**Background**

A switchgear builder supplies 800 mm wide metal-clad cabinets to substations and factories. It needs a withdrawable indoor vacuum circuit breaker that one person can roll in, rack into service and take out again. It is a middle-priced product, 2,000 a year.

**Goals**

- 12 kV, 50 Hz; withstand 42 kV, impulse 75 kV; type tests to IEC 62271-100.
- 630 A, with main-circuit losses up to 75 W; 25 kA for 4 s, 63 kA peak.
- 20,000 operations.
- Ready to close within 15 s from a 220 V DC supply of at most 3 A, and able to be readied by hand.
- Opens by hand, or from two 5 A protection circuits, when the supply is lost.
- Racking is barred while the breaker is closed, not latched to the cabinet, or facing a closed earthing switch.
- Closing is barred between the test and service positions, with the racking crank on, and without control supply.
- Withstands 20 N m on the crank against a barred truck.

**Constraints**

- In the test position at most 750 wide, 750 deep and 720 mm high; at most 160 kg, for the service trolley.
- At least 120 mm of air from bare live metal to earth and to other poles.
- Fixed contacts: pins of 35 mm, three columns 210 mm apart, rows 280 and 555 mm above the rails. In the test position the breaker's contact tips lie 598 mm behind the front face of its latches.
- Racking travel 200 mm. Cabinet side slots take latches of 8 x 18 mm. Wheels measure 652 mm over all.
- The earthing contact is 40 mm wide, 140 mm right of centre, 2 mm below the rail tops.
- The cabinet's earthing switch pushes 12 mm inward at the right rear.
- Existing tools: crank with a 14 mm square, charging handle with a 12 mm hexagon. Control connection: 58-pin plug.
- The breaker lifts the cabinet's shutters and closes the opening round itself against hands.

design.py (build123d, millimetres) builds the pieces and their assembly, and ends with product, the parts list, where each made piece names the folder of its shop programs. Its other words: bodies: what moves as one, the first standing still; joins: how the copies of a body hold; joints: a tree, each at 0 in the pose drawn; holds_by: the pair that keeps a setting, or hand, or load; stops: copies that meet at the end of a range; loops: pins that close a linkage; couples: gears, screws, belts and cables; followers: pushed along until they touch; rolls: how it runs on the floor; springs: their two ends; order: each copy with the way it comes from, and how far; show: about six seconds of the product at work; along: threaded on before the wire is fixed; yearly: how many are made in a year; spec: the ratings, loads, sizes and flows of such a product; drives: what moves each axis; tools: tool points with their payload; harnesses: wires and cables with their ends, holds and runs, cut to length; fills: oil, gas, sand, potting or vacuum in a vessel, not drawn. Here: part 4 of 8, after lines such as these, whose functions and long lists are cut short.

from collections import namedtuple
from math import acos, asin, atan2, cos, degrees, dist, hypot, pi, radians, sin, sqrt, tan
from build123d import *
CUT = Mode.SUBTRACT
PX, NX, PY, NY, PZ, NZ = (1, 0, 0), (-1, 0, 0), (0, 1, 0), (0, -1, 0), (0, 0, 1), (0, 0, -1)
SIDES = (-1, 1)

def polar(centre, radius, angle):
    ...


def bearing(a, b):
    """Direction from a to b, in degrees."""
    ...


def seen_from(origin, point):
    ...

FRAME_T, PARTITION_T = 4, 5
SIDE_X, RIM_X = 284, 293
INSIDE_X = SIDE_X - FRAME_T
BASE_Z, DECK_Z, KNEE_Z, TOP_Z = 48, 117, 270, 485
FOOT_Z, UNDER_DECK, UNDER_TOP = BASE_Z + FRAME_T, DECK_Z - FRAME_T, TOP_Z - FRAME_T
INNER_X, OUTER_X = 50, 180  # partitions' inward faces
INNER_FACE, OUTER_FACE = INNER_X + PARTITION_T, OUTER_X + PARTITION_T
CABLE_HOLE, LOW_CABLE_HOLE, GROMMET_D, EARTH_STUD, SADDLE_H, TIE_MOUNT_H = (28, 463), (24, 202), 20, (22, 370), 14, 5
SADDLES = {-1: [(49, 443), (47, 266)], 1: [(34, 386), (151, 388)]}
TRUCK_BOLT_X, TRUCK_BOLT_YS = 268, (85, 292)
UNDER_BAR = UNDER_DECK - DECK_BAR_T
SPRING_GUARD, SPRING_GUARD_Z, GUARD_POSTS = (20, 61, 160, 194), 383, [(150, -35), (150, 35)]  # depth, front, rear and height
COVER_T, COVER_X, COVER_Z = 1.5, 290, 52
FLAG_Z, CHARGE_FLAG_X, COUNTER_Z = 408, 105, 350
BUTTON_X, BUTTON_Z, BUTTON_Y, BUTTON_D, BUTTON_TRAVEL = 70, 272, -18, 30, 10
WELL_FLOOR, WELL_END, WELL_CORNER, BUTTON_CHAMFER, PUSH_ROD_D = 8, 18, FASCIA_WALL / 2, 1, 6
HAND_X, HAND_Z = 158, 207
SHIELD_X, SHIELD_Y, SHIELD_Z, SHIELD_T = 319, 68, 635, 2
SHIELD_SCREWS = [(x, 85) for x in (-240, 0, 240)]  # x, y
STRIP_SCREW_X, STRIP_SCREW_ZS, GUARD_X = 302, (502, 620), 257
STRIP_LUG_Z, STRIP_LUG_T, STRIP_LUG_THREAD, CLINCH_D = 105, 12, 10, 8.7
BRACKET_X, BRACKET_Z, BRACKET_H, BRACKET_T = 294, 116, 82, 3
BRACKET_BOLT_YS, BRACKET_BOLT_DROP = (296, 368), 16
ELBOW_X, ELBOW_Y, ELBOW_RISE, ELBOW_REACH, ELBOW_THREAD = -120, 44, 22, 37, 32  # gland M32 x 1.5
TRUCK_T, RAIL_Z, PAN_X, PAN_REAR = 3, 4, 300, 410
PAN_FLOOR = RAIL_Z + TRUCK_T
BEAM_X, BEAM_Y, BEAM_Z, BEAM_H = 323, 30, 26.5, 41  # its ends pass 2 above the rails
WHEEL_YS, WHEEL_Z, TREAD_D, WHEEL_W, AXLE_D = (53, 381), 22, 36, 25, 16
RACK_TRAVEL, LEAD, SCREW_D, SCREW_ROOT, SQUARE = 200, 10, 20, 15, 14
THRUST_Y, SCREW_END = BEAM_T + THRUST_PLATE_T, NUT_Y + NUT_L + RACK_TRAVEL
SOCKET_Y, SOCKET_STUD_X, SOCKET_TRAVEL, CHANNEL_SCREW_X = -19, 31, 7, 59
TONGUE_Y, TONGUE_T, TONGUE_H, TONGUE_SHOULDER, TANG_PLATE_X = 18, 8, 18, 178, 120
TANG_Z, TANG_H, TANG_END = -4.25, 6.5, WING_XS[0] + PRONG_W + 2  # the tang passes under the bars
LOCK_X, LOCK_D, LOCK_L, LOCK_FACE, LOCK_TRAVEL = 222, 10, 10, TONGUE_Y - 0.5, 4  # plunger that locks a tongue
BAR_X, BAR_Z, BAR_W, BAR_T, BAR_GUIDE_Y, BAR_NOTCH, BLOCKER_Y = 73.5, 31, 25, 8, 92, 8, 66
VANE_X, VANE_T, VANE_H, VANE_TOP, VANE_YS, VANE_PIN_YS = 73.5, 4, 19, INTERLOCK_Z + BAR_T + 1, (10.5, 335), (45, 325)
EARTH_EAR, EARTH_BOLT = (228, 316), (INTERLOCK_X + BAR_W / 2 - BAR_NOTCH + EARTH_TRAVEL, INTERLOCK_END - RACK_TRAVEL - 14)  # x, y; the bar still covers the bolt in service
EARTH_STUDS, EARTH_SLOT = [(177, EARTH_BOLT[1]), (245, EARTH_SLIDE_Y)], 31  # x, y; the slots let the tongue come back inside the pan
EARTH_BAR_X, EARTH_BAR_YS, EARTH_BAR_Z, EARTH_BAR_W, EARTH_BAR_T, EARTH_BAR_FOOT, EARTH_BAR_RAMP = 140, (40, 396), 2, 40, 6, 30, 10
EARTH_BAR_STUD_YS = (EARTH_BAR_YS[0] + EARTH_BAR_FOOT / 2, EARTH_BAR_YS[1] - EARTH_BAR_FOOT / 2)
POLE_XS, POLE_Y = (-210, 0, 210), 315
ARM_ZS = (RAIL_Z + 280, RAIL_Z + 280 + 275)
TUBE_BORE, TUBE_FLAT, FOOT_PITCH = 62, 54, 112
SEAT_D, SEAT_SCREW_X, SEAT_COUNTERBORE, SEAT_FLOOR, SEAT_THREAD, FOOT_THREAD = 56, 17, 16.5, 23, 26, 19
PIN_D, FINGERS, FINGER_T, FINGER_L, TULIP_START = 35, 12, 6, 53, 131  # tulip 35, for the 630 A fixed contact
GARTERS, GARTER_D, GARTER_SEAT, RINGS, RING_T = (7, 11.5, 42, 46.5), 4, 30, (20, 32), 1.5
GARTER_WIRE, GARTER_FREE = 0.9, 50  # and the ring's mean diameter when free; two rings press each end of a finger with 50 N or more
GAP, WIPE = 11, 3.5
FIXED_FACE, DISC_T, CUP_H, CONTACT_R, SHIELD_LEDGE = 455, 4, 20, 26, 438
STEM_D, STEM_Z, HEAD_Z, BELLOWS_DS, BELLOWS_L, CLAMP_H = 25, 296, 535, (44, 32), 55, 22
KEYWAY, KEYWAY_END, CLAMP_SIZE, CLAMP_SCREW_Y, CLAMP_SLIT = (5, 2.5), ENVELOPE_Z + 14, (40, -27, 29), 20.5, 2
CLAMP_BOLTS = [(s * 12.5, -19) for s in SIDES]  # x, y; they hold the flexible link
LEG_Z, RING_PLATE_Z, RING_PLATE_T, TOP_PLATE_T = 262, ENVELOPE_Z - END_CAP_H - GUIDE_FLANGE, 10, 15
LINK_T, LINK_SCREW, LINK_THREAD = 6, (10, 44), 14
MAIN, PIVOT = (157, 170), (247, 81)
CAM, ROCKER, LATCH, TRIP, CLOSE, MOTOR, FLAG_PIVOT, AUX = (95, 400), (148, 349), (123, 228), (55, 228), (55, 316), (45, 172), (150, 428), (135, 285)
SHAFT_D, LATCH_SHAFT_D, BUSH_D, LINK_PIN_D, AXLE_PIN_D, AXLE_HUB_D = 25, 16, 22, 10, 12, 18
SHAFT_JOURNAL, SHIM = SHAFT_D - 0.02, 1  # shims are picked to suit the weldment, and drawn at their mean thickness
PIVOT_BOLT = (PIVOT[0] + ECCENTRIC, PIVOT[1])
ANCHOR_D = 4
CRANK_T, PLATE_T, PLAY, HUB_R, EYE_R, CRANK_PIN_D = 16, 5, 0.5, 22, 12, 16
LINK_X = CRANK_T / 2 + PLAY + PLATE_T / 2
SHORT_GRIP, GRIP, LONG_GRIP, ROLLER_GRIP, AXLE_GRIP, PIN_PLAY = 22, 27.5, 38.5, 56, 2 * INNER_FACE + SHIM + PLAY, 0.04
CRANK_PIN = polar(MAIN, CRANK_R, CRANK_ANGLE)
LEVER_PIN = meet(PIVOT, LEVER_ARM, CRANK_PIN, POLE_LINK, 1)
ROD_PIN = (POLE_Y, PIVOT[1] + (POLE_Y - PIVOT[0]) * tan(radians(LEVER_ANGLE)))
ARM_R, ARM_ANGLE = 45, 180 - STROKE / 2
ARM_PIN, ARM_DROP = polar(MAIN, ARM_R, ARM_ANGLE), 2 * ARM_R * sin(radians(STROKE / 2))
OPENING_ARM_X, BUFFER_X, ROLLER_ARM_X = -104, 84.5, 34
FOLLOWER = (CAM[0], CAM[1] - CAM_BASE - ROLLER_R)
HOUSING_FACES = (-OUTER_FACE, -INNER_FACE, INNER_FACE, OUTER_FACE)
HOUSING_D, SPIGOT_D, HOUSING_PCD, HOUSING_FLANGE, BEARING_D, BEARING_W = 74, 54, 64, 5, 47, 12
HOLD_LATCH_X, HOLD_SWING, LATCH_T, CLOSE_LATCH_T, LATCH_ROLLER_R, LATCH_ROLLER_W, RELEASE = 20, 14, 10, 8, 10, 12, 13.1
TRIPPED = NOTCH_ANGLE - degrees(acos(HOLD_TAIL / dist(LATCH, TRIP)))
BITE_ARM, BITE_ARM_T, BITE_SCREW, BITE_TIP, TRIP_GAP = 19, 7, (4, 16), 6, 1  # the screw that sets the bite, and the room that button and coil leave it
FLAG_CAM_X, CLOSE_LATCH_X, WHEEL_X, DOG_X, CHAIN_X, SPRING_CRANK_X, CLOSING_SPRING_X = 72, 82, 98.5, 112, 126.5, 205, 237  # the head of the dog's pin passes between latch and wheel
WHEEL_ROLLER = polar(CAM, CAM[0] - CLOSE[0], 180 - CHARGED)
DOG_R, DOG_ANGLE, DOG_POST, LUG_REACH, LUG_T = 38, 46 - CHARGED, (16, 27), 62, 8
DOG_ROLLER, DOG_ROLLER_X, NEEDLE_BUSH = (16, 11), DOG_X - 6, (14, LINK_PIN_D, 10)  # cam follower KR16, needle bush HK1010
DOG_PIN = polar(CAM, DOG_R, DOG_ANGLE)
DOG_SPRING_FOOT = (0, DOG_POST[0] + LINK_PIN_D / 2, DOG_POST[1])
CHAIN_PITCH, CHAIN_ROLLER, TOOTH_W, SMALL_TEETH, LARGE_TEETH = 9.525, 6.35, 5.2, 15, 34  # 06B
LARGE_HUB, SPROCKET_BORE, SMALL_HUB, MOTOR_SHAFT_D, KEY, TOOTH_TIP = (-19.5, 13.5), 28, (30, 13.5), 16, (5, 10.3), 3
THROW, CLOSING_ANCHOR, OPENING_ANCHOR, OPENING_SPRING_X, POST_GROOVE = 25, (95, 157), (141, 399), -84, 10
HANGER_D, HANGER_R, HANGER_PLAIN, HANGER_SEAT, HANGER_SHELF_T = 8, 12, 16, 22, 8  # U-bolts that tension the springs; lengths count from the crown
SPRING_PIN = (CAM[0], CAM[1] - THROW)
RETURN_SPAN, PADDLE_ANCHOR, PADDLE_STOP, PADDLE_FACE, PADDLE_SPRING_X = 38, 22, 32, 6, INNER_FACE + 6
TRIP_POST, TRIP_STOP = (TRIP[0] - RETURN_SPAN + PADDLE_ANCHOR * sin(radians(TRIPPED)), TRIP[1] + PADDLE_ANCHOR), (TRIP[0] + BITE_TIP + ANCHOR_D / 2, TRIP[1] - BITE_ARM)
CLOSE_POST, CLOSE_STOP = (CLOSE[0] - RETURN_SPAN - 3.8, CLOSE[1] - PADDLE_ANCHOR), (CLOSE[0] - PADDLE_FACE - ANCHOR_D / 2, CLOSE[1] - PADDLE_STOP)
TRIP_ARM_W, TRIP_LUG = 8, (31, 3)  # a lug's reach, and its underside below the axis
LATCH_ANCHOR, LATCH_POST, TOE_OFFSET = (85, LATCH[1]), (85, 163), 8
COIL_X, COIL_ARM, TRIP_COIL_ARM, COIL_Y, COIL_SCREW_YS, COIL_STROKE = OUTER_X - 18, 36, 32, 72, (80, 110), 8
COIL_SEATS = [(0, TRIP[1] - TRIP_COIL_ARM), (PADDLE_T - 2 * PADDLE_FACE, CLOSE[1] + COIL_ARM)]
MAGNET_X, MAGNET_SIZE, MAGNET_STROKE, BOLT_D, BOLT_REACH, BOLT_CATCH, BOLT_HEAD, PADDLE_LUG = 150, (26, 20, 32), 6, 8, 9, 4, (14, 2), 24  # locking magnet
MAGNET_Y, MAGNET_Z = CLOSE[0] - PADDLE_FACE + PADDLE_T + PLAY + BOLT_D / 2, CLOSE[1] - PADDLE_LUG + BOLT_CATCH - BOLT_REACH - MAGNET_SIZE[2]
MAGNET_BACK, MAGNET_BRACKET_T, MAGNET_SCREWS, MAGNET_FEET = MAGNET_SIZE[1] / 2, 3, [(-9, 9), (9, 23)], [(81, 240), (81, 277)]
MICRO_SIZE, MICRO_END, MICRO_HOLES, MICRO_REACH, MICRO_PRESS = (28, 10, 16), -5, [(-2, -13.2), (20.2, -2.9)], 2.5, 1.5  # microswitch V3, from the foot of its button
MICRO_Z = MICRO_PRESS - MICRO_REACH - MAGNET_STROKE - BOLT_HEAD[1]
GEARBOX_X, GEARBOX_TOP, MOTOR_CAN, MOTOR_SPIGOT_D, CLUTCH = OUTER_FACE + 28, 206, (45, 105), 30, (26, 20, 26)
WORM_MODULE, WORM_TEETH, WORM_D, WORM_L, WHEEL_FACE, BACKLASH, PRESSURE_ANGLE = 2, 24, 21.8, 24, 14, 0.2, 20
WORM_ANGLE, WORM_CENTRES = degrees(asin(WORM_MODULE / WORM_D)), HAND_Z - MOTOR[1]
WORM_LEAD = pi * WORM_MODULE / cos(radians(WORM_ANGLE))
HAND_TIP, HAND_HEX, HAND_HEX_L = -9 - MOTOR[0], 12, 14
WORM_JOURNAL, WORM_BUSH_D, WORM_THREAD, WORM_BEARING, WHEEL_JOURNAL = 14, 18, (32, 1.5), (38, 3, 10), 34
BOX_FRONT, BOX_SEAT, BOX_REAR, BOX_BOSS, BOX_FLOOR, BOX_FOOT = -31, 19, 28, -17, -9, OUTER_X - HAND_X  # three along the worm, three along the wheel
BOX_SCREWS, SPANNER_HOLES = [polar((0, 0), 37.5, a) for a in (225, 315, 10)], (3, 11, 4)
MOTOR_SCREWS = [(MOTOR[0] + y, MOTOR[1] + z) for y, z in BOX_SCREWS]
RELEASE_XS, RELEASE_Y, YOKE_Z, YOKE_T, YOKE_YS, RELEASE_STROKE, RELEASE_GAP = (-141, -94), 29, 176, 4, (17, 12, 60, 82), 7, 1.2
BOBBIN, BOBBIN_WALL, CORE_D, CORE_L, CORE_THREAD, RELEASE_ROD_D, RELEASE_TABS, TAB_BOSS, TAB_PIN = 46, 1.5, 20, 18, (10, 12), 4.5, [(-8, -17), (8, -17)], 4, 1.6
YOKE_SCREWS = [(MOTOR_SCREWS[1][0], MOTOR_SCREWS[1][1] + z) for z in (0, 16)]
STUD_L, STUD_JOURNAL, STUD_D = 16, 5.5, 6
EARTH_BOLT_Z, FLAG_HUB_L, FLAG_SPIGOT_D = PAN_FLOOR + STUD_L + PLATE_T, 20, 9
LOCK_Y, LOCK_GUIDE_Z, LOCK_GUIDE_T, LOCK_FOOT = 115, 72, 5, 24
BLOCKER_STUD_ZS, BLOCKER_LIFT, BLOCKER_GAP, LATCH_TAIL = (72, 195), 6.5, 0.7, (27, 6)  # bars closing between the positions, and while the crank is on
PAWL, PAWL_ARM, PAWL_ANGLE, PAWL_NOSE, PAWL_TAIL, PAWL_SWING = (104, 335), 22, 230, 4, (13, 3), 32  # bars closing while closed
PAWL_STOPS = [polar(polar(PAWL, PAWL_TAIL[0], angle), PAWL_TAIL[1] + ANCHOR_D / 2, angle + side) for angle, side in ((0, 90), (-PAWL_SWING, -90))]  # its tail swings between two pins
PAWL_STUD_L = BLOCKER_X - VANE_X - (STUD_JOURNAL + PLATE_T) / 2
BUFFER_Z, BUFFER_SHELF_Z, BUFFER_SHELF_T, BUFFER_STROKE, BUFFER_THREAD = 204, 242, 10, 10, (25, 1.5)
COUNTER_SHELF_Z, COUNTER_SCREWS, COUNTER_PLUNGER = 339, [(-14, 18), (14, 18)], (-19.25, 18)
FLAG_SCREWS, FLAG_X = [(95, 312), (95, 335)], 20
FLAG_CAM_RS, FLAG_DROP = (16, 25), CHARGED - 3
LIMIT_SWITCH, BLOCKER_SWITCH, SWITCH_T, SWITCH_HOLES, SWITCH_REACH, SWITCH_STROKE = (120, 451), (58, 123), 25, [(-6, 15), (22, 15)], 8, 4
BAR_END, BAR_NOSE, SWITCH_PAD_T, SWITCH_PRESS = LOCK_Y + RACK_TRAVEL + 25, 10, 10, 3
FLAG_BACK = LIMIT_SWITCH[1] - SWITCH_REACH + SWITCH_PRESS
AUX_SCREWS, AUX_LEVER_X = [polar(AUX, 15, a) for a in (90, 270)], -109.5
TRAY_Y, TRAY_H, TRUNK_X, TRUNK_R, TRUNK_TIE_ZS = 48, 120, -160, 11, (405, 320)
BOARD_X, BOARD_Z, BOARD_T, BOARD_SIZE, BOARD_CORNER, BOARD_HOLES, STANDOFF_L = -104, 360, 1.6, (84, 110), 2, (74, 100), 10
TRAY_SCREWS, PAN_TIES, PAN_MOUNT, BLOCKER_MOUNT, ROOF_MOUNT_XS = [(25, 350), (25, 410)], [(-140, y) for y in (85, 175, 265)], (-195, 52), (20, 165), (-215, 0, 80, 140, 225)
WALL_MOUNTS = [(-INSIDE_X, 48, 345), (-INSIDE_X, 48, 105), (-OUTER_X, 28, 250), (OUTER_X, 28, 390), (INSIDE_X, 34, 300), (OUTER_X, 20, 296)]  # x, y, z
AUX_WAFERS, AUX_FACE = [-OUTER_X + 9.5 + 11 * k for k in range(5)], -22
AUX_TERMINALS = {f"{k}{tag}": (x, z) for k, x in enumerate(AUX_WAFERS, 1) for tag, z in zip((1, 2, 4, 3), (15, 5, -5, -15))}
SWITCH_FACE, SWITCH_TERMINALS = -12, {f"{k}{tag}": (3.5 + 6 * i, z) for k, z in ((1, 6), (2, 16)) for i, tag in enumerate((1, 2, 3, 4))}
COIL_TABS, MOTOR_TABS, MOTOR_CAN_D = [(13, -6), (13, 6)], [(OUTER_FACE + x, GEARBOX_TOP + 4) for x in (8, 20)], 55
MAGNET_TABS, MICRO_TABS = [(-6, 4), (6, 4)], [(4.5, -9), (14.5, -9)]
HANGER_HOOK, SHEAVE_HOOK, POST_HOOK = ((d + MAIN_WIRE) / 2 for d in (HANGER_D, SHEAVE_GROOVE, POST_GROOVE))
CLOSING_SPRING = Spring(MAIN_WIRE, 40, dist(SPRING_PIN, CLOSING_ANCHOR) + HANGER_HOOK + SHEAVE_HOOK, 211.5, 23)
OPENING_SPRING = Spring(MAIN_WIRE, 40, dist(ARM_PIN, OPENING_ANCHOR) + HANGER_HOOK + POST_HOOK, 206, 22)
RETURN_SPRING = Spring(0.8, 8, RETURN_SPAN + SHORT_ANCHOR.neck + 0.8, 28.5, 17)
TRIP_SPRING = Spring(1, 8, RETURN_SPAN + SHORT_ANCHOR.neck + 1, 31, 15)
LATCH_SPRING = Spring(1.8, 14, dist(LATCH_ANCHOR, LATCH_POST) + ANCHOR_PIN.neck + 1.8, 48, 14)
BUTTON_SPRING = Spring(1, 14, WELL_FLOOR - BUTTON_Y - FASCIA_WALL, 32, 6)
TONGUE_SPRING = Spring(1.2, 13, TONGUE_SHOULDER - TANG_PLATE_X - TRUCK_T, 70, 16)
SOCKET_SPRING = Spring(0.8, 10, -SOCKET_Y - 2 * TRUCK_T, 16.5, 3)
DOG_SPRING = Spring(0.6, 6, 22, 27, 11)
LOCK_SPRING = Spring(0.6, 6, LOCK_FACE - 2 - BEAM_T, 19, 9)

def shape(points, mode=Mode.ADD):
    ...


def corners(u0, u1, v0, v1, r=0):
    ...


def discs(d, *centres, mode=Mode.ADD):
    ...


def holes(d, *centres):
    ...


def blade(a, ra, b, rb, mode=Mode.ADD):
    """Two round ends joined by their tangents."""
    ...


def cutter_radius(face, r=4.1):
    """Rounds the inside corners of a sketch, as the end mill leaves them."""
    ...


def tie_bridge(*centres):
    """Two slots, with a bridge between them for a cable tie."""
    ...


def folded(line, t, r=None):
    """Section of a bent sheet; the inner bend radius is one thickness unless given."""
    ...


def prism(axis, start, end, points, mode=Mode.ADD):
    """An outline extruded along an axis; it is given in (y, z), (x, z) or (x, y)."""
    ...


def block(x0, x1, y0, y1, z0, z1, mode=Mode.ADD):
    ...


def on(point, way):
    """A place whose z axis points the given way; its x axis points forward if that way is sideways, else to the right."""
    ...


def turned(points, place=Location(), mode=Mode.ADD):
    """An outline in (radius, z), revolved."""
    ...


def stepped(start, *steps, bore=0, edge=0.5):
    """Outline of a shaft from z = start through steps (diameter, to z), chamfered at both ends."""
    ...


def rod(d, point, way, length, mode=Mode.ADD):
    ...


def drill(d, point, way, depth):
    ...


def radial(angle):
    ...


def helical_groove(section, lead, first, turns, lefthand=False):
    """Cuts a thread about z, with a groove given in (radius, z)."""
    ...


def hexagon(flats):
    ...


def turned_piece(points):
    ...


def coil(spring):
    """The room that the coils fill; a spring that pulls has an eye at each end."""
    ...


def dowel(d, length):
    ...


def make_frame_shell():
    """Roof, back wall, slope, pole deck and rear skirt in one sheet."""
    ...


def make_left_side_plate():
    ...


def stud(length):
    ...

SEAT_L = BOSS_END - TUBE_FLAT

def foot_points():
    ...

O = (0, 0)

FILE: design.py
def make_lock_rod():  # while the breaker is closed its foot stands over the lock vane; its head carries the pawl
    half, tip, (pawl, *stops) = LOCK_FOOT / 2, VANE_TOP + PLAY + ARM_DROP - ARM_PIN[1], (seen_from(ARM_PIN, spot) for spot in (PAWL, *PAWL_STOPS))
    with BuildPart() as p:
        with BuildSketch(Plane.YZ):
            Circle(10)
            shape([(s * y, z, r) for s in SIDES for y, z, r in ((half, tip, 1), (half, tip + 55, 0), (9, 0, 0))[::s]])
            shape(folded([(0, -6), (-35, -6), (-35, 112), (pawl[0] - 5, pawl[1])], 11, 5))  # passes before the buffer's shelf
            for stop in stops:
                blade(pawl, 9, stop, 6)
            holes(LINK_PIN_D + 0.2, O)
            holes(ANCHOR_D, *stops)
        extrude(amount=PLATE_T / 2, both=True)
    return p.part


def make_pawl_stud():
    return stud(PAWL_STUD_L)


def make_closing_pawl():  # falls behind the closing latch's hook once the breaker is closed and the button let go
    tail, r = PAWL_TAIL
    with BuildPart() as p:
        with BuildSketch(Plane.YZ):
            blade(O, 7, polar(O, PAWL_ARM, PAWL_ANGLE), PAWL_NOSE)
            blade(O, r, (tail, 0), r)
            holes(STUD_D + 0.2, O)
        extrude(amount=PLATE_T / 2, both=True)
    return p.part


def make_position_flag():
    """Screwed to the drive link."""
    t, face, low, high = COVER_T, -7, FLAG_Z - 12, FLAG_Z + 44
    with BuildPart() as p:
        prism("z", low, high, folded([(FLAG_X, face), (-FLAG_X, face), (-FLAG_X, 10)], t))
        with BuildSketch(Plane.YZ.offset(-FLAG_X)):
            shape([(10, low), (45, low, 6), (85, 303, 5), (104, 303, 5), (104, 343, 5), (80, 346, 6), (60, 420, 10), (10, high)])
            holes(4.5, *FLAG_SCREWS)
        extrude(amount=t)
    return p.part


CHARGE_WEB_X = INNER_FACE + FLAG_HUB_L - 2.4
SWITCH_PIN_X = CHARGE_WEB_X + COVER_T / 2 - INNER_FACE


def make_charge_flag():
    t, face, low, (pivot_y, pivot_z), (nose, ride) = COVER_T, 2, FLAG_Z - 13, FLAG_PIVOT, polar(CAM, FLAG_CAM_RS[1], 90)
    with BuildPart() as p:
        prism("z", low, FLAG_BACK, folded([(CHARGE_FLAG_X + 20, face), (CHARGE_WEB_X, face), (CHARGE_WEB_X, 15)], t))
        with BuildSketch(Plane.YZ.offset(CHARGE_WEB_X)):  # its nose rides on the flag cam, its back presses the limit switch
            shape([(15, low), (60, ride + 11, 10), (nose, ride + 11, 1), (nose, ride), (nose + 2, ride, 1), (nose + 9, ride + 6, 5), (pivot_y + 8, pivot_z - 10, 6), (pivot_y + 8, FLAG_BACK, 8), (15, FLAG_BACK)])
            holes(FLAG_SPIGOT_D + 0.1, FLAG_PIVOT)
        extrude(amount=t)
    return p.part


def make_flag_hub():  # keeps the flag square to its cam and to the limit switch
    return turned_piece(stepped(0.1, (12, CHARGE_WEB_X - INNER_FACE), (FLAG_SPIGOT_D, FLAG_HUB_L - 0.1), bore=STUD_D))


def make_flag_pivot():
    with BuildPart() as p:
        turned(stepped(-9.5, (5, 0), (STUD_D - PIN_PLAY, FLAG_HUB_L), (10, FLAG_HUB_L + 4.5)))
        prism("z", FLAG_HUB_L + 2, FLAG_HUB_L + 4.5, hexagon(3), CUT)
    return p.part


def make_board_tray():
    back = TRAY_Y + COVER_T
    with BuildPart() as p:
        prism("z", BOARD_Z - TRAY_H / 2, BOARD_Z + TRAY_H / 2, folded([(-OUTER_X, 15), (-OUTER_X, back), (-INNER_FACE - SHIM, back), (-INNER_FACE - SHIM, 15)], COVER_T))
        for spot in TRAY_SCREWS:
            drill(4.5, (-OUTER_X, *spot), PX, OUTER_X - INNER_FACE)
        with BuildSketch(Plane.XZ.offset(-TRAY_Y)):
            with Locations((BOARD_X, BOARD_Z)):
                with GridLocations(*BOARD_HOLES, 2, 2):
                    Circle(2.1)
            tie_bridge(*[(TRUNK_X, z) for z in TRUNK_TIE_ZS])
        extrude(amount=-COVER_T, mode=CUT)
    return p.part


def make_control_board():
    with BuildPart() as p:
        with BuildSketch():
            RectangleRounded(*BOARD_SIZE, BOARD_CORNER)
            with GridLocations(*BOARD_HOLES, 2, 2):
                Circle(1.6, mode=CUT)
        extrude(amount=BOARD_T)
    return p.part


def make_closing_spring():
    return coil(CLOSING_SPRING)


def make_opening_spring():
    return coil(OPENING_SPRING)


def make_return_spring():
    return coil(RETURN_SPRING)


def make_trip_spring():
    return coil(TRIP_SPRING)


def make_latch_spring():
    return coil(LATCH_SPRING)


def make_button_spring():
    return coil(BUTTON_SPRING)


def make_tongue_spring():
    return coil(TONGUE_SPRING)


def make_socket_spring():
    return coil(SOCKET_SPRING)


def make_lock_spring():
    return coil(LOCK_SPRING)


def make_dog_spring():
    return coil(DOG_SPRING)


# ======== Hand charging; the origin lies in the middle of the worm wheel, or of the worm
WORM_ROOT, WORM_TIP = WORM_D - 2.5 * WORM_MODULE, WORM_D + 2 * WORM_MODULE
WORM_GROOVE = WORM_LEAD / 2 + BACKLASH - 2.5 * WORM_MODULE * tan(radians(PRESSURE_ANGLE))
WORM_SPINDLE = stepped(HAND_TIP, (WORM_JOURNAL - PIN_PLAY, BOX_FRONT + WORM_BEARING[2] + 0.2), (WORM_ROOT - 0.2, BOX_SEAT - 2), (WORM_JOURNAL - PIN_PLAY, BOX_REAR), edge=1)
WORM_BLANK = sorted(WORM_SPINDLE + [(WORM_ROOT / 2 - 0.1, s * (WORM_L / 2 + 1.5)) for s in SIDES] + [(WORM_TIP / 2, s * (WORM_L / 2 - 1.5)) for s in SIDES], key=lambda point: point[1])
WHEEL_R = WORM_CENTRES - WORM_D / 2
WHEEL_BLANK = stepped(BOX_BOSS + 0.5, (WHEEL_JOURNAL - 0.06, BOX_FLOOR + 0.2), (40, -WHEEL_FACE / 2), (2 * (WHEEL_R + WORM_MODULE), WHEEL_FACE / 2), (36, BOX_FOOT - 0.2), bore=CLUTCH[0] - 0.05)


def worm_box_body(stock=0):
    """The outside; it parts through the worm's axis."""
    (wheel, worm), foot = BOX_AXES, BOX_FOOT + stock
    with BuildPart() as p:
        with BuildSketch(Plane.YZ) as drum:
            Circle(32)
            for screw in BOX_SCREWS:
                blade(O, 12, screw, 7)
            cutter_radius(drum, 2)
        extrude(amount=foot, taper=1.5)
        turned([(0, 0), (32, 0), (31.6, BOX_FLOOR - 3.5, 4), (21.2, BOX_FLOOR - 3.5, 1.5), (21, BOX_BOSS, 1), (0, BOX_BOSS)], wheel)
        turned([(0, BOX_FRONT), (19.5, BOX_FRONT), (18, BOX_SEAT + 3, 3), (12.8, BOX_SEAT + 3.5, 1.5), (12.5, BOX_REAR - 0.4), (8, BOX_REAR), (0, BOX_REAR)], worm)
        for screw in BOX_SCREWS:
            turned([(0, 0), (2.3, 0), (3.05, foot), (0, foot)], on((0, *screw), PX), CUT)
    return p.part


BOX_AXES = Location(Plane((0, 0, 0), PZ, PX)), on((0, 0, WORM_CENTRES), PY)


def worm_box_cores(stock=0):
    """Outlines of the wheel's chamber and of the worm's."""
    journal, bush, thread_core = WHEEL_JOURNAL / 2, WORM_BUSH_D / 2, (WORM_THREAD[0] - WORM_THREAD[1]) / 2
    return ([(0, BOX_BOSS), (journal - 0.45, BOX_BOSS), (journal - 0.2, BOX_FLOOR), (27.5, BOX_FLOOR, 1), (28.4, BOX_FOOT + stock), (0, BOX_FOOT + stock)],
            [(0, BOX_FRONT), (thread_core - 0.1, BOX_FRONT), (14, BOX_SEAT, 1), (bush - 0.2, BOX_SEAT), (bush - 0.45, BOX_REAR), (0, BOX_REAR)])


def make_worm_box():  # packed with grease
    body, (d, pitch), mouth = worm_box_body(), WORM_THREAD, (0, BOX_FRONT, WORM_CENTRES)
    with BuildPart() as p:
        add(body)
        for core, axis in zip(worm_box_cores(), BOX_AXES):
            turned(core, axis, CUT)
        drill(WHEEL_JOURNAL, (BOX_BOSS, 0, 0), PX, BOX_FLOOR - BOX_BOSS)
        drill(WORM_BUSH_D, mouth, PY, BOX_REAR - BOX_FRONT)
        drill(d - pitch, mouth, PY, WORM_BEARING[2] + 4 * pitch)
        drill(d, mouth, PY, WORM_BEARING[2] + 1.5 * pitch)
        for screw in BOX_SCREWS:
            drill(6.6, (0, *screw), PX, BOX_FOOT)
    return p.part


def make_hand_shaft():
    """Hexagon 12 for the charging handle, which turns it clockwise."""
    flank = (WORM_TIP - WORM_ROOT + 0.4) / 2
    groove = [(WORM_ROOT / 2 + rise, s * (WORM_GROOVE / 2 + rise * tan(radians(PRESSURE_ANGLE)))) for s in SIDES for rise in (flank, 0)[::s]]
    with BuildPart() as p:
        turned(WORM_BLANK)
        with BuildSketch(Plane.XY.offset(HAND_TIP)):
            Circle(WORM_JOURNAL)
            shape(hexagon(HAND_HEX), CUT)
        extrude(amount=HAND_HEX_L, mode=CUT)
        helical_groove(groove, WORM_LEAD, -3.25 * WORM_LEAD, 6)  # one start, right-handed
    return p.part


def make_worm_wheel():  # helical involute teeth
    base, root, tip = WHEEL_R * cos(radians(PRESSURE_ANGLE)), WHEEL_R - 1.25 * WORM_MODULE, WHEEL_R + WORM_MODULE + 0.3
    twist = degrees(WHEEL_FACE * tan(radians(WORM_ANGLE)) / WHEEL_R)

    def roll(r):
        return degrees(tan(acos(base / r)) - acos(base / r))

    def flank(r, side):
        return polar(O, r, side * (90 / WORM_TEETH + roll(max(r, base)) - roll(WHEEL_R)))

    radii = [base + (tip - base) * (k / 4) ** 2 for k in range(5)]
    gap = Face(Wire([*[Edge.make_spline([Vector(flank(r, s)) for r in radii]) for s in SIDES], *[Edge.make_line(flank(root, s), flank(base, s)) for s in SIDES],
                     *[Edge.make_line(flank(r, -1), flank(r, 1)) for r in (root, tip)]]))
    with BuildPart() as p:
        turned(WHEEL_BLANK)
        with Locations(Pos(0, 0, -WHEEL_FACE / 2) * Rot(0, 0, 180 / WORM_TEETH - twist / 2)):
            with PolarLocations(0, WORM_TEETH):
                add(Solid.extrude_linear_with_rotation(gap, (0, 0, 0), (0, 0, WHEEL_FACE), twist), mode=CUT)
    return p.part


def make_worm_bearing():  # screwed in after the worm
    (flange, t, length), (d, pitch), (hole, radius, depth) = WORM_BEARING, WORM_THREAD, SPANNER_HOLES
    with BuildPart() as p:
        turned(stepped(-t, (flange, 0), (d - 2.3, 2 * pitch), (d, length), bore=WORM_JOURNAL))
        for s in SIDES:
            drill(hole, (0, s * radius, -t), PZ, depth)
    return p.part


# ======== Overcurrent releases, 5 A; z counts from the underside of the yoke's upper web
CONE_RIM, CONE_TIP = CORE_D / 2 - 1, 4
PLUNGER_TOP, ROD_SEAT_D, ROD_SEAT = CONE_RIM - CONE_TIP - CORE_L - RELEASE_STROKE, 4, 10
WINDING_TURNS, WINDING_WIRE = 560, 0.8


def make_release_yoke():  # closes the magnetic circuit of both releases
    (upper, lower, back, rear), t, floor = YOKE_YS, YOKE_T, -BOBBIN - YOKE_T
    with BuildPart() as p:
        prism("x", 2 * t - OUTER_X, -INNER_FACE - SHIM - 2 * t, folded([(upper, t), (back, t), (back, floor), (lower, floor)], t))
        prism("z", t - BOBBIN, -t, folded([(-INNER_FACE - SHIM, rear), (-INNER_FACE - SHIM, back - t), (-OUTER_X, back - t), (-OUTER_X, rear)], t))
        for x in RELEASE_XS:
            drill(CORE_THREAD[0] + 0.2, (x, RELEASE_Y, 0), PZ, t)
            drill(CORE_D + 0.5, (x, RELEASE_Y, floor), PZ, t)
        for y, z in YOKE_SCREWS:
            drill(CLINCH_D, (-OUTER_X, y, z - YOKE_Z), PX, OUTER_X - INNER_FACE)
    return p.part


TAB_SHANK = stepped(-TAB_BOSS - BOBBIN_WALL - 0.25, (TAB_PIN, -3), (1, -1.5), (TAB_PIN, 0), edge=0)
BOBBIN_BORE = [(0, -BOBBIN), (CORE_D / 2 + 0.25, -BOBBIN), (CORE_D / 2 + 0.03, -BOBBIN / 2), (CORE_D / 2 + 0.25, 0), (0, 0)]


def winding_room(outside):
    """Between the bobbin's flanges, which taper outward."""
    inside = CORE_D / 2 + BOBBIN_WALL
    root, rim = BOBBIN_WALL + 0.4, BOBBIN_WALL + 0.4 - 0.03 * (outside - inside)
    return [(inside, -root, 0.6), (inside, root - BOBBIN, 0.6), (outside, rim - BOBBIN), (outside, -rim)]


def make_release_bobbin():  # its square flanges keep it from turning
    with BuildPart() as p:
        for z in (-2 * BOBBIN_WALL, -BOBBIN):
            prism("z", z, z + 2 * BOBBIN_WALL, corners(-BOBBIN / 2, BOBBIN / 2, -BOBBIN / 2, BOBBIN / 2, 4))
        rod(CORE_D + 4 * BOBBIN_WALL, (0, 0, 0), NZ, BOBBIN)
        turned(winding_room(0.75 * BOBBIN), mode=CUT)
        turned(BOBBIN_BORE, mode=CUT)
        for tab in RELEASE_TABS:
            turned([(0, 0), (2.2, 0), (2.1, TAB_BOSS), (0, TAB_BOSS)], Pos(*tab))
            turned(TAB_SHANK, Pos(*tab, TAB_BOSS), CUT)
    return p.part


def make_release_winding():
    return turned_piece(winding_room(BOBBIN / 2 - 1))


def make_release_core():
    (d, length), bore = CORE_THREAD, RELEASE_ROD_D + 0.3
    outside = stepped(-CORE_L, (CORE_D, 0), (d - 2.3, 2.5), (d, length), bore=bore)
    return turned_piece([(bore / 2, CONE_RIM - bore / 2 - CORE_L), (CONE_RIM, -CORE_L), *outside[1:]])


def make_release_plunger():  # its cone keeps the pull up over the stroke; it falls back by its weight
    r, foot = CORE_D / 2 - 0.1, -BOBBIN - YOKE_T - RELEASE_STROKE
    with BuildPart() as p:
        turned([(0, foot), (r - 0.5, foot), (r, foot + 0.5), (r, PLUNGER_TOP + CONE_TIP - r), (CONE_TIP, PLUNGER_TOP), (0, PLUNGER_TOP)])
        drill(ROD_SEAT_D, (0, 0, PLUNGER_TOP), NZ, ROD_SEAT)
    return p.part


def make_release_rod():  # brass, so that it carries no flux; the plunger hangs on its shoulder
    tip = TRIP[1] - TRIP_LUG[1] - RELEASE_GAP - YOKE_Z
    shank = stepped(PLUNGER_TOP - ROD_SEAT + 1, (ROD_SEAT_D + 0.03, PLUNGER_TOP), (RELEASE_ROD_D, CORE_THREAD[1]), (6, tip))
    return turned_piece([*shank[:-3], (3, tip, 2.9), (0, tip)])


def make_release_tab():  # 6.3 x 0.8; its waisted pin is moulded in, and the winding's end is soldered to it
    with BuildPart() as p:
        turned(TAB_SHANK)
        rod(4, (0, 0, 0), PZ, 1)
        prism("y", -0.4, 0.4, corners(-3.15, 3.15, 0.5, 10, 0.8))
    return p.part


# ======== Locking magnet; the origin lies on the bolt's axis, at the underside of its frame
def make_magnet_bracket():
    t, wall, (width, _, height) = MAGNET_BRACKET_T, OUTER_X - MAGNET_X, MAGNET_SIZE
    with BuildPart() as p:
        prism("z", MICRO_Z - MICRO_SIZE[2] - 2, height, folded([(wall, 32), (wall, MAGNET_BACK), (-width / 2 - 1, MAGNET_BACK)], t))
        with BuildSketch(Plane.XZ.offset(-MAGNET_BACK)):
            discs(3.4, *MAGNET_SCREWS)
            discs(3, *[(x, MICRO_Z + z) for x, z in MICRO_HOLES])
        extrude(amount=-t, mode=CUT)
        for foot in MAGNET_FEET:
            drill(4.5, (wall, *seen_from((MAGNET_Y, MAGNET_Z), foot)), NX, t)
    return p.part


def spade_tabs(face, spots):
    """Tabs 4.8 x 0.8, pointing forward."""
    for x, z in spots:
        block(x - 0.4, x + 0.4, face - 7, face, z - 2.4, z + 2.4)


def make_magnet_case():  # open frame
    (width, depth, height), back = MAGNET_SIZE, MAGNET_BACK
    with BuildPart() as p:
        prism("y", -back, back, corners(-width / 2, width / 2, 0, height, 2))
        block(2 - width / 2, width / 2 - 2, -back, 0, 7, height - 3, CUT)
        rod(depth - 1, (0, 0, 0), PZ, height)
        drill(BOLT_D + 0.1, (0, 0, 0), PZ, height)
        spade_tabs(-back, MAGNET_TABS)
        for x, z in MAGNET_SCREWS:
            drill(3, (x, back, z), NY, 5)
    return p.part


def make_magnet_bolt():  # its spring holds it behind the paddle's lug until the control supply is on
    head, t = BOLT_HEAD
    return turned_piece(stepped(-t, (head, 0), (BOLT_D, MAGNET_SIZE[2] + BOLT_REACH)))


def make_microswitch_case():
    length, t, height = MICRO_SIZE
    with BuildPart() as p:
        prism("y", -t / 2, t / 2, corners(MICRO_END, MICRO_END + length, -height, 0, 2.5))
        drill(3.1, (0, 0, 0), NZ, 7)
        spade_tabs(-t / 2, MICRO_TABS)
        for x, z in MICRO_HOLES:
            drill(3.1, (x, -t / 2, z), PY, t)
    return p.part


# ======== Bought units
def make_motor_case():
    with BuildPart() as p:
        with BuildSketch(Plane.YZ.offset(OUTER_FACE)):
            shape(corners(MOTOR[0] - 34, MOTOR[0] + 34, MOTOR_CAN[1] - 31, GEARBOX_TOP, 14))
            blade(MOTOR, 20, MOTOR_SCREWS[2], 7)
        extrude(amount=GEARBOX_X - OUTER_FACE)
        rod(MOTOR_SPIGOT_D - 0.05, (OUTER_FACE, *MOTOR), NX, PARTITION_T - 1)
        turned(stepped(-1, (MOTOR_CAN_D, 82), (24, 87), edge=1), on((OUTER_FACE, *MOTOR_CAN), NX))
        for x, z in MOTOR_TABS:  # tabs 6.3 x 0.8
            block(x - 5, x + 5, MOTOR[0] - 6, MOTOR[0] + 6, GEARBOX_TOP, z)
            block(x - 3.15, x + 3.15, MOTOR[0] - 0.4, MOTOR[0] + 0.4, z, z + 8)
        drill(CLUTCH[1] + 0.1, (OUTER_X, *MOTOR), PX, 25)
        for y, z in MOTOR_SCREWS:
            drill(6, (OUTER_FACE, y, z), PX, 16)
    return p.part


def key_outline(less=0):
    return corners(CHAIN_X - 1 + less, CHAIN_X + 13 - less, less - KEY[0] / 2, KEY[0] / 2 - less, KEY[0] / 2 - less)


def make_motor_shaft():  # hardened where the one-way clutch grips it
    tip = CHAIN_X - TOOTH_W / 2
    with BuildPart() as p:
        turned(stepped(tip, (MOTOR_SHAFT_D - PIN_PLAY / 2, CHAIN_X + SMALL_HUB[1]), (CLUTCH[1] - 0.03, OUTER_X + 25)), on((0, 0, 0), PX))
        prism("y", MOTOR_SHAFT_D / 2 - 3, MOTOR_SHAFT_D, key_outline(), CUT)  # DIN 6885
        drill(8, (tip, 0, 0), PX, 16)
    return p.part


def make_motor_key():
    with BuildPart() as p:
        prism("y", MOTOR_SHAFT_D / 2 - 3, MOTOR_SHAFT_D / 2 - 3 + KEY[0], key_outline(0.01))
    return p.part


def make_coil_case():
    with BuildPart() as p:
        half = OUTER_X - COIL_X
        prism("y", COIL_Y, COIL_Y + 48, corners(-half, half, -16, 16, 2))
        drill(12.1, (0, COIL_Y, 0), PY, 40)
        spade_tabs(COIL_Y, COIL_TABS)
        for y in COIL_SCREW_YS:
            drill(4, (half, y, 0), NX, 8)
    return p.part


def make_coil_plunger():
    tip = TRIP[0] + PADDLE_FACE
    return turned_piece([(0, tip), (3, tip, 2.9), (3, COIL_Y + 4), (6, COIL_Y + 4), (6, COIL_Y + 40), (0, COIL_Y + 40)])


def make_dog_roller():
    d, width = DOG_ROLLER
    return turned_piece(stepped(-16, (STUD_D, 0), (12, 0.6), (d, width + 0.6), (12, width + 1.2), edge=0.3))


def make_buffer_case():
    with BuildPart() as p:
        turned(stepped(0, (25, 70), (22, 80)))
        drill(8.1, (0, 0, 0), PZ, 30)
    return p.part


def make_buffer_rod():
    return turned_piece(stepped(ARM_PIN[1] + EYE_R - BUFFER_Z, (16, 0), (8, 28)))


def make_counter_case():
    with BuildPart() as p:
        block(-24, 24, -11, 28, 0, 22)
        block(-13, 13, -11, -8, 5, 17, CUT)
        for k in range(5):  # number drums
            rod(11, (-12 + 5 * k, -5, COUNTER_Z - COUNTER_SHELF_Z), PX, 4)
        drill(5.1, (*COUNTER_PLUNGER, 22), NZ, 13)
        for x, y in COUNTER_SCREWS:
            drill(4, (x, y, 0), PZ, 8.5)
    return p.part


def make_counter_plunger():
    return dowel(5, 15)


def push_in_terminal(x, face, z):
    """Mouth for a ferrule, with the release slot over it."""
    drill(3.4, (x, face, z), PY, 3)
    block(x - 1.5, x + 1.5, face, face + 2, z + 2.6, z + 3.6, CUT)


def make_limit_switch_case():
    with BuildPart() as p:
        block(0, SWITCH_T, SWITCH_FACE, 28, 0, 22)
        for x, z in SWITCH_TERMINALS.values():
            push_in_terminal(x, SWITCH_FACE, z)
        drill(5.1, (SWITCH_PIN_X, 0, 0), PZ, 11)
        for hole in SWITCH_HOLES:
            drill(4.3, (0, *hole), PX, SWITCH_T)
    return p.part


def make_limit_switch_plunger():
    return turned_piece([(0, 0), (2.5, 0, 2), (2.5, 15), (0, 15)])


def make_auxiliary_switch_case():
    with BuildPart() as p:
        prism("x", -OUTER_X, AUX_LEVER_X - 4.5, corners(-18, 18, -20, 20, 3))
        for x in AUX_WAFERS:
            prism("x", x - 4.5, x + 4.5, corners(AUX_FACE, -AUX_FACE, -24, 24, 4))
        for x, z in AUX_TERMINALS.values():
            push_in_terminal(x, AUX_FACE, z)
        drill(8.1, (AUX_LEVER_X - 4.5, 0, 0), NX, 15)
        for screw in AUX_SCREWS:
            drill(4, (-OUTER_X, *seen_from(AUX, screw)), PX, 8)
    return p.part


def make_auxiliary_switch_lever():
    with BuildPart() as p:
        with BuildSketch(Plane.YZ):
            blade(O, 9, (ARM_R, 0), 6)
        extrude(amount=2.5, both=True)
        rod(8, (0, 0, 0), NX, 19.5)
        turned(stepped(2, (STUD_D, 8.5), (4, 9.25), (STUD_D, 11.5)), on((0, ARM_R, 0), NX))
    return p.part


def make_garter_spring():  # the room that its stretched coils fill
    with BuildPart() as p:
        with BuildSketch(Plane.XZ):
            centre = (GARTER_SEAT + 0.15 + GARTER_D / 2, 0)
            discs(GARTER_D, centre)
            holes(GARTER_D - 2 * GARTER_WIRE, centre)
        revolve(axis=Axis.Z, revolution_arc=359.5)
    return p.part


def make_cable_saddle():
    with BuildPart() as p:
        prism("z", 0, SADDLE_H, corners(-6, 6, -6, 6, 2))
        drill(5, (0, 0, 0), PZ, 7)
        block(-6, 6, -3, 3, 9, 12, CUT)
    return p.part


def make_tie_mount():
    with BuildPart() as p:
        prism("z", 0, 1.5, corners(-10, 10, -10, 10, 2))
        block(-3, 3, -5, 5, 0, TIE_MOUNT_H)
        block(-3, 3, -3, 3, 1.5, 3.5, CUT)
    return p.part


def make_grommet():
    r, h = GROMMET_D / 2, PARTITION_T / 2
    return turned_piece([(r, h), (r + 2.5, h), (r + 2.5, h + 2.5, 1.5), (r - 3, h + 2.5, 1.5), (r - 3, -h - 3, 1), (r - 0.5, -h - 3), (r + 1, -h - 0.5), (r + 1, -h), (r, -h)])


# ======== Places
def at(piece, *places):
    return [place * piece for place in places or [Location()]]


def across(x, pivot, angle=0):
    """Place of a flat piece on an axis along x."""
    return Pos(x, *pivot) * Rot(angle, 0, 0)

def hooked(spring, x, a, b, hook=None):
    """Place of a tension spring whose hooks lie round two pins along x; it reaches past the first by hook, or past both alike."""
    way = bearing(a, b)
    return Location(Plane((x, *polar(a, -(hook or (spring.fitted - dist(a, b)) / 2), way)), x_dir=radial(way + 90), z_dir=radial(way)))


def raised(places, height):
    return [place * Pos(0, 0, height) for place in places]


def each(places, *inner):
    return [place * spot for place in places for spot in inner]


def out(x):
    return PX if x > 0 else NX


FLIP = Rot(180, 0, 0)
LEFT_RIGHT = [Rot(0, 180, 0), Location()]
POLES = [Pos(x, POLE_Y, 0) for x in POLE_XS]
RODS = raised(POLES, ROD_PIN[1])
CUPS = each(POLES, Pos(0, 0, FIXED_FACE - GAP - DISC_T - CUP_H), Pos(0, 0, FIXED_FACE + DISC_T + CUP_H) * FLIP)
SEATS = each(POLES, *[on((0, TUBE_FLAT, z), PY) for z in ARM_ZS])
ARMS = raised(SEATS, SEAT_L)
TULIPS = raised(ARMS, TULIP_START)
FEET = each(POLES, *[Pos(x, y, DECK_Z) for x, y in foot_points()])
REAR_BOLTS, FRONT_BOLTS = (each(POLES, *[Pos(s * FOOT_PITCH / 2, y, z) * FLIP for s in SIDES]) for y, z in ((FOOT_PITCH / 2, UNDER_DECK), (-FOOT_PITCH / 2, UNDER_BAR)))
SEAT_SCREWS = each(SEATS, *[Pos(s * SEAT_SCREW_X, 0, SEAT_FLOOR) for s in SIDES])
CLAMP_SCREWS = each(POLES, on((CLAMP_SIZE[0] / 2, CLAMP_SCREW_Y, STEM_Z + CLAMP_H / 2), PX))
LINK_BOLTS = each(POLES, *[Pos(s * LINK_SCREW[0], LINK_SCREW[1], LEG_Z - LINK_T) * FLIP for s in SIDES]) + each(POLES, *[Pos(*spot, STEM_Z - LINK_T) * FLIP for spot in CLAMP_BOLTS])
HOUSINGS = [on((x, *shaft), out(x)) for shaft in (MAIN, CAM) for x in HOUSING_FACES]
SPACERS = raised(HOUSINGS, HOUSING_FLANGE)
BACKSTOP_SEAT = SPACERS[5]
BEARINGS = raised(HOUSINGS, HOUSING_FLANGE - BEARING_W)
BUSHES = [on((-OUTER_FACE, *TRIP), NX), on((INNER_FACE, *TRIP), PX), on((INNER_X, *CLOSE), NX), on((OUTER_FACE, *CLOSE), PX)]
PIN_X = LINK_X + PLATE_T / 2
ROLLER_X = WHEEL_X + CRANK_T / 2 - GRIP
LINK_PINS = [*[on((x, *eye), out(x)) * Pos(0, 0, -PIN_X) for x in POLE_XS for eye in (CRANK_PIN, LEVER_PIN, ROD_PIN)], on((ROLLER_X, *WHEEL_ROLLER), PX), on((WHEEL_X - CRANK_T / 2, *DOG_PIN), PX)]
ROCKER_X = LINK_X + PLATE_T + PLAY
LONG_PIN, ROLLER_PIN = on((-ROCKER_X - PLATE_T / 2, *FOLLOWER), PX), on((-PIN_X, *ARM_PIN), PX)
PIVOT_BOLTS = [on((x, *PIVOT_BOLT), out(x)) for x in POLE_XS]
CRANK_PINS = [on((s * SPRING_CRANK_X, *SPRING_PIN), out(s)) for s in SIDES]
HANGERS = [*[Pos(s * CLOSING_SPRING_X, *CLOSING_ANCHOR) for s in SIDES], Pos(OPENING_SPRING_X, *OPENING_ANCHOR) * FLIP]
HANGER_SHELVES = [Pos(place.position) for place in raised(HANGERS, -HANGER_SEAT - HANGER_SHELF_T / 2)]
HANGER_LEGS = each(HANGERS, *[Pos(s * HANGER_R, 0, -HANGER_SEAT) for s in SIDES])
SHORT_PINS = [on((x + CRANK_T / 2, *ARM_PIN), NX) for x in (BUFFER_X, OPENING_ARM_X)]
AXLES = [on((-INNER_FACE, *pivot), PX) for pivot in (ROCKER, LATCH)]
STUDS = [Pos(*stud, PAN_FLOOR) * Rot(0, 0, -90) for stud in EARTH_STUDS]
FLAG_AXIS = on((INNER_FACE, *FLAG_PIVOT), PX)
EARTH_BAR_STUDS = [Pos(EARTH_BAR_X, y, PAN_FLOOR) for y in EARTH_BAR_STUD_YS]
AUX_PIN = polar(AUX, ARM_R, ARM_ANGLE)
LONG_STUDS = [on((INNER_FACE, BLOCKER_Y, z), PX) for z in BLOCKER_STUD_ZS]
LOCK_WINDOW = (VANE_X, LOCK_Y, LOCK_GUIDE_Z + LOCK_GUIDE_T / 2)
PAWL_STUD = on((VANE_X + PLATE_T / 2, *PAWL), PX)
TRIP_ANCHOR, EARTH_POST = polar(TRIP, PADDLE_ANCHOR, 90 - TRIPPED), (EARTH_EAR[0] + RETURN_SPAN, EARTH_EAR[1])
HALF_SHAFT = across(0, TRIP, -TRIPPED)
BITE_AXIS = HALF_SHAFT * on((-BUTTON_X, 0, -BITE_ARM), NY)
LATCH_SPRING_X, EARTH_SPRING_Z, RETURN_HOOK = HOLD_LATCH_X + 15, PAN_FLOOR + 9, (RETURN_SPRING.fitted - RETURN_SPAN) / 2
ANCHORS = [on((LATCH_SPRING_X, *LATCH_ANCHOR), PX), on((LATCH_SPRING_X, *LATCH_POST), NX)]
SHORT_ANCHORS = [on((-PADDLE_SPRING_X, *TRIP_ANCHOR), PX), on((*EARTH_EAR, EARTH_SPRING_Z), NZ),
                 on((-PADDLE_SPRING_X, *TRIP_POST), NX), on((PADDLE_SPRING_X, *CLOSE_POST), PX), on((*EARTH_POST, EARTH_SPRING_Z), PZ)]
LATCH_SPRINGS = [hooked(LATCH_SPRING, LATCH_SPRING_X, LATCH_POST, LATCH_ANCHOR)]
TRIP_SPRINGS = [hooked(TRIP_SPRING, -PADDLE_SPRING_X, TRIP_POST, TRIP_ANCHOR), hooked(TRIP_SPRING, PADDLE_SPRING_X, CLOSE_POST, polar(CLOSE_POST, RETURN_SPAN, 0))]
RETURN_SPRINGS = [on((EARTH_POST[0] + RETURN_HOOK, EARTH_POST[1], EARTH_SPRING_Z), NX)]
CLOSING_SPRINGS = [hooked(CLOSING_SPRING, s * CLOSING_SPRING_X, CLOSING_ANCHOR, SPRING_PIN, HANGER_HOOK) for s in SIDES]
OPENING_SPRINGS = [hooked(OPENING_SPRING, OPENING_SPRING_X, OPENING_ANCHOR, ARM_PIN, HANGER_HOOK)]
DOG = across(DOG_X, CAM, DOG_ANGLE)
DOG_SPRINGS = [DOG * on(DOG_SPRING_FOOT, PY)]
BUTTONS = [on((s * BUTTON_X, 0, BUTTON_Z), PY) for s in SIDES]
BUTTON_SPRINGS = each(BUTTONS, Pos(0, 0, WELL_FLOOR) * FLIP)
COILS = [Pos(s * COIL_X, *seat) * hand for s, seat, hand in zip(SIDES, COIL_SEATS, LEFT_RIGHT)]
RELEASES = [Pos(x, RELEASE_Y, YOKE_Z) for x in RELEASE_XS]
PADDLE = Pos(0, CLOSE[0] - PADDLE_FACE, CLOSE[1])
MAGNET = Pos(MAGNET_X, MAGNET_Y, MAGNET_Z)
MICROSWITCH = MAGNET * Pos(0, MAGNET_BACK - MICRO_SIZE[1] / 2, MICRO_Z)
WORM, WORM_WHEEL = on((HAND_X, MOTOR[0], HAND_Z), PY), on((HAND_X, *MOTOR), PX)
SPRING_GUARDS = [Pos(s * INSIDE_X, 0, SPRING_GUARD_Z) * hand for s, hand in zip(SIDES, LEFT_RIGHT)]
GUARD_FEET = each(SPRING_GUARDS, *[on((0, *post), NX) for post in GUARD_POSTS])
BEAM = Pos(0, 0, BEAM_Z)
LEAD_AXIS = on((0, 0, BEAM_Z), PY)
TONGUE_SPRINGS = [on((s * (TANG_PLATE_X + TRUCK_T), TONGUE_Y + TONGUE_T / 2, BEAM_Z + TANG_Z), out(s)) for s in SIDES]
SOCKET_SPRINGS = [on((s * SOCKET_STUD_X, -TRUCK_T, BEAM_Z), NY) for s in SIDES]
SOCKET_WASHERS = raised(SOCKET_SPRINGS, -SOCKET_Y - TRUCK_T)
WHEELS = [on((s * PAN_X, y, WHEEL_Z), out(s)) for s in SIDES for y in WHEEL_YS]
TRUCK_BOLTS = [Pos(s * TRUCK_BOLT_X, y, BASE_Z - TRUCK_T) * FLIP for s in SIDES for y in TRUCK_BOLT_YS]
BOSSES = [on((s * SIDE_X, y, BRACKET_Z - BRACKET_BOLT_DROP), out(s)) for s in SIDES for y in BRACKET_BOLT_YS]
BRACKET_BOLTS = raised(BOSSES, BRACKET_X + BRACKET_T - SIDE_X)
STRIP_SCREWS = [on((s * STRIP_SCREW_X, SHIELD_Y - SHIELD_T, z), NY) for z in (*STRIP_SCREW_ZS, STRIP_LUG_Z) for s in SIDES]
YOKE_BOLTS = [on((x, *spot), way) for x, way in ((-OUTER_FACE, NX), (-INNER_X, PX)) for spot in YOKE_SCREWS]
CLINCH_NUTS = each([*raised(STRIP_SCREWS[:4], -2 * SHIELD_T), *[Pos(*spot, UNDER_TOP) for spot in SHIELD_SCREWS], *raised(YOKE_BOLTS[:2], -PARTITION_T - YOKE_T), *raised(YOKE_BOLTS[2:], -PARTITION_T - SHIM - YOKE_T)], FLIP)
SADDLE_SCREWS = [on((s * SIDE_X, *spot), out(s)) for s in SIDES for spot in SADDLES[s]]
GROMMETS = [*[on((s * (x + PARTITION_T / 2), *CABLE_HOLE), PX) for s, x in ((-1, OUTER_X), (-1, INNER_X), (1, INNER_X), (1, OUTER_X))], *[on((s * (INNER_X + PARTITION_T / 2), *LOW_CABLE_HOLE), PX) for s in SIDES]]
TIE_MOUNTS = [*[Pos(x, CABLE_HOLE[0], UNDER_TOP) * FLIP * Rot(0, 0, 90) for x in ROOF_MOUNT_XS], *[on(spot, out(-spot[0])) for spot in WALL_MOUNTS], Pos(*PAN_MOUNT, PAN_FLOOR) * Rot(0, 0, 90),
              on((INNER_FACE, *BLOCKER_MOUNT), PX)]
EARTH_POINT = on((-INSIDE_X, *EARTH_STUD), PX)
LOCKS = [on((s * LOCK_X, 0, BEAM_Z), PY) for s in SIDES]
SHAFT_ENDS = [LEAD_AXIS * Pos(0, 0, SCREW_END), on((CHAIN_X - TOOTH_W / 2, *MOTOR), NX)]
BOARD = on((BOARD_X, TRAY_Y + COVER_T - STANDOFF_L, BOARD_Z), NY)
BOARD_POSTS = [BOARD * Pos(sx * BOARD_HOLES[0] / 2, sy * BOARD_HOLES[1] / 2) for sx in SIDES for sy in SIDES]
ELBOW = Pos(ELBOW_X, ELBOW_Y, TOP_Z)
POSITION_SWITCHES = [Pos(-BAR_X - BAR_W / 2 - SWITCH_REACH + SWITCH_PRESS, y, PAN_FLOOR + SWITCH_PAD_T) * Rot(0, -90, 0) for y in (BAR_END - BAR_NOSE - 2, BAR_END - RACK_TRAVEL)]
SWITCHES = [Pos(INNER_FACE, *LIMIT_SWITCH), *POSITION_SWITCHES, Pos(INNER_FACE, *BLOCKER_SWITCH)]
SWITCH_PINS = [place * Pos(SWITCH_PIN_X, 0, pressed - SWITCH_REACH) for place, pressed in zip(SWITCHES, [*3 * [SWITCH_PRESS], 0])]

if __name__ == "__main__":
    assembly = Compound(children=[
        *at(make_frame_shell()),  # Frame shell
        *at(make_left_side_plate(), Pos(-SIDE_X + FRAME_T / 2, 0, 0)),  # Left side plate
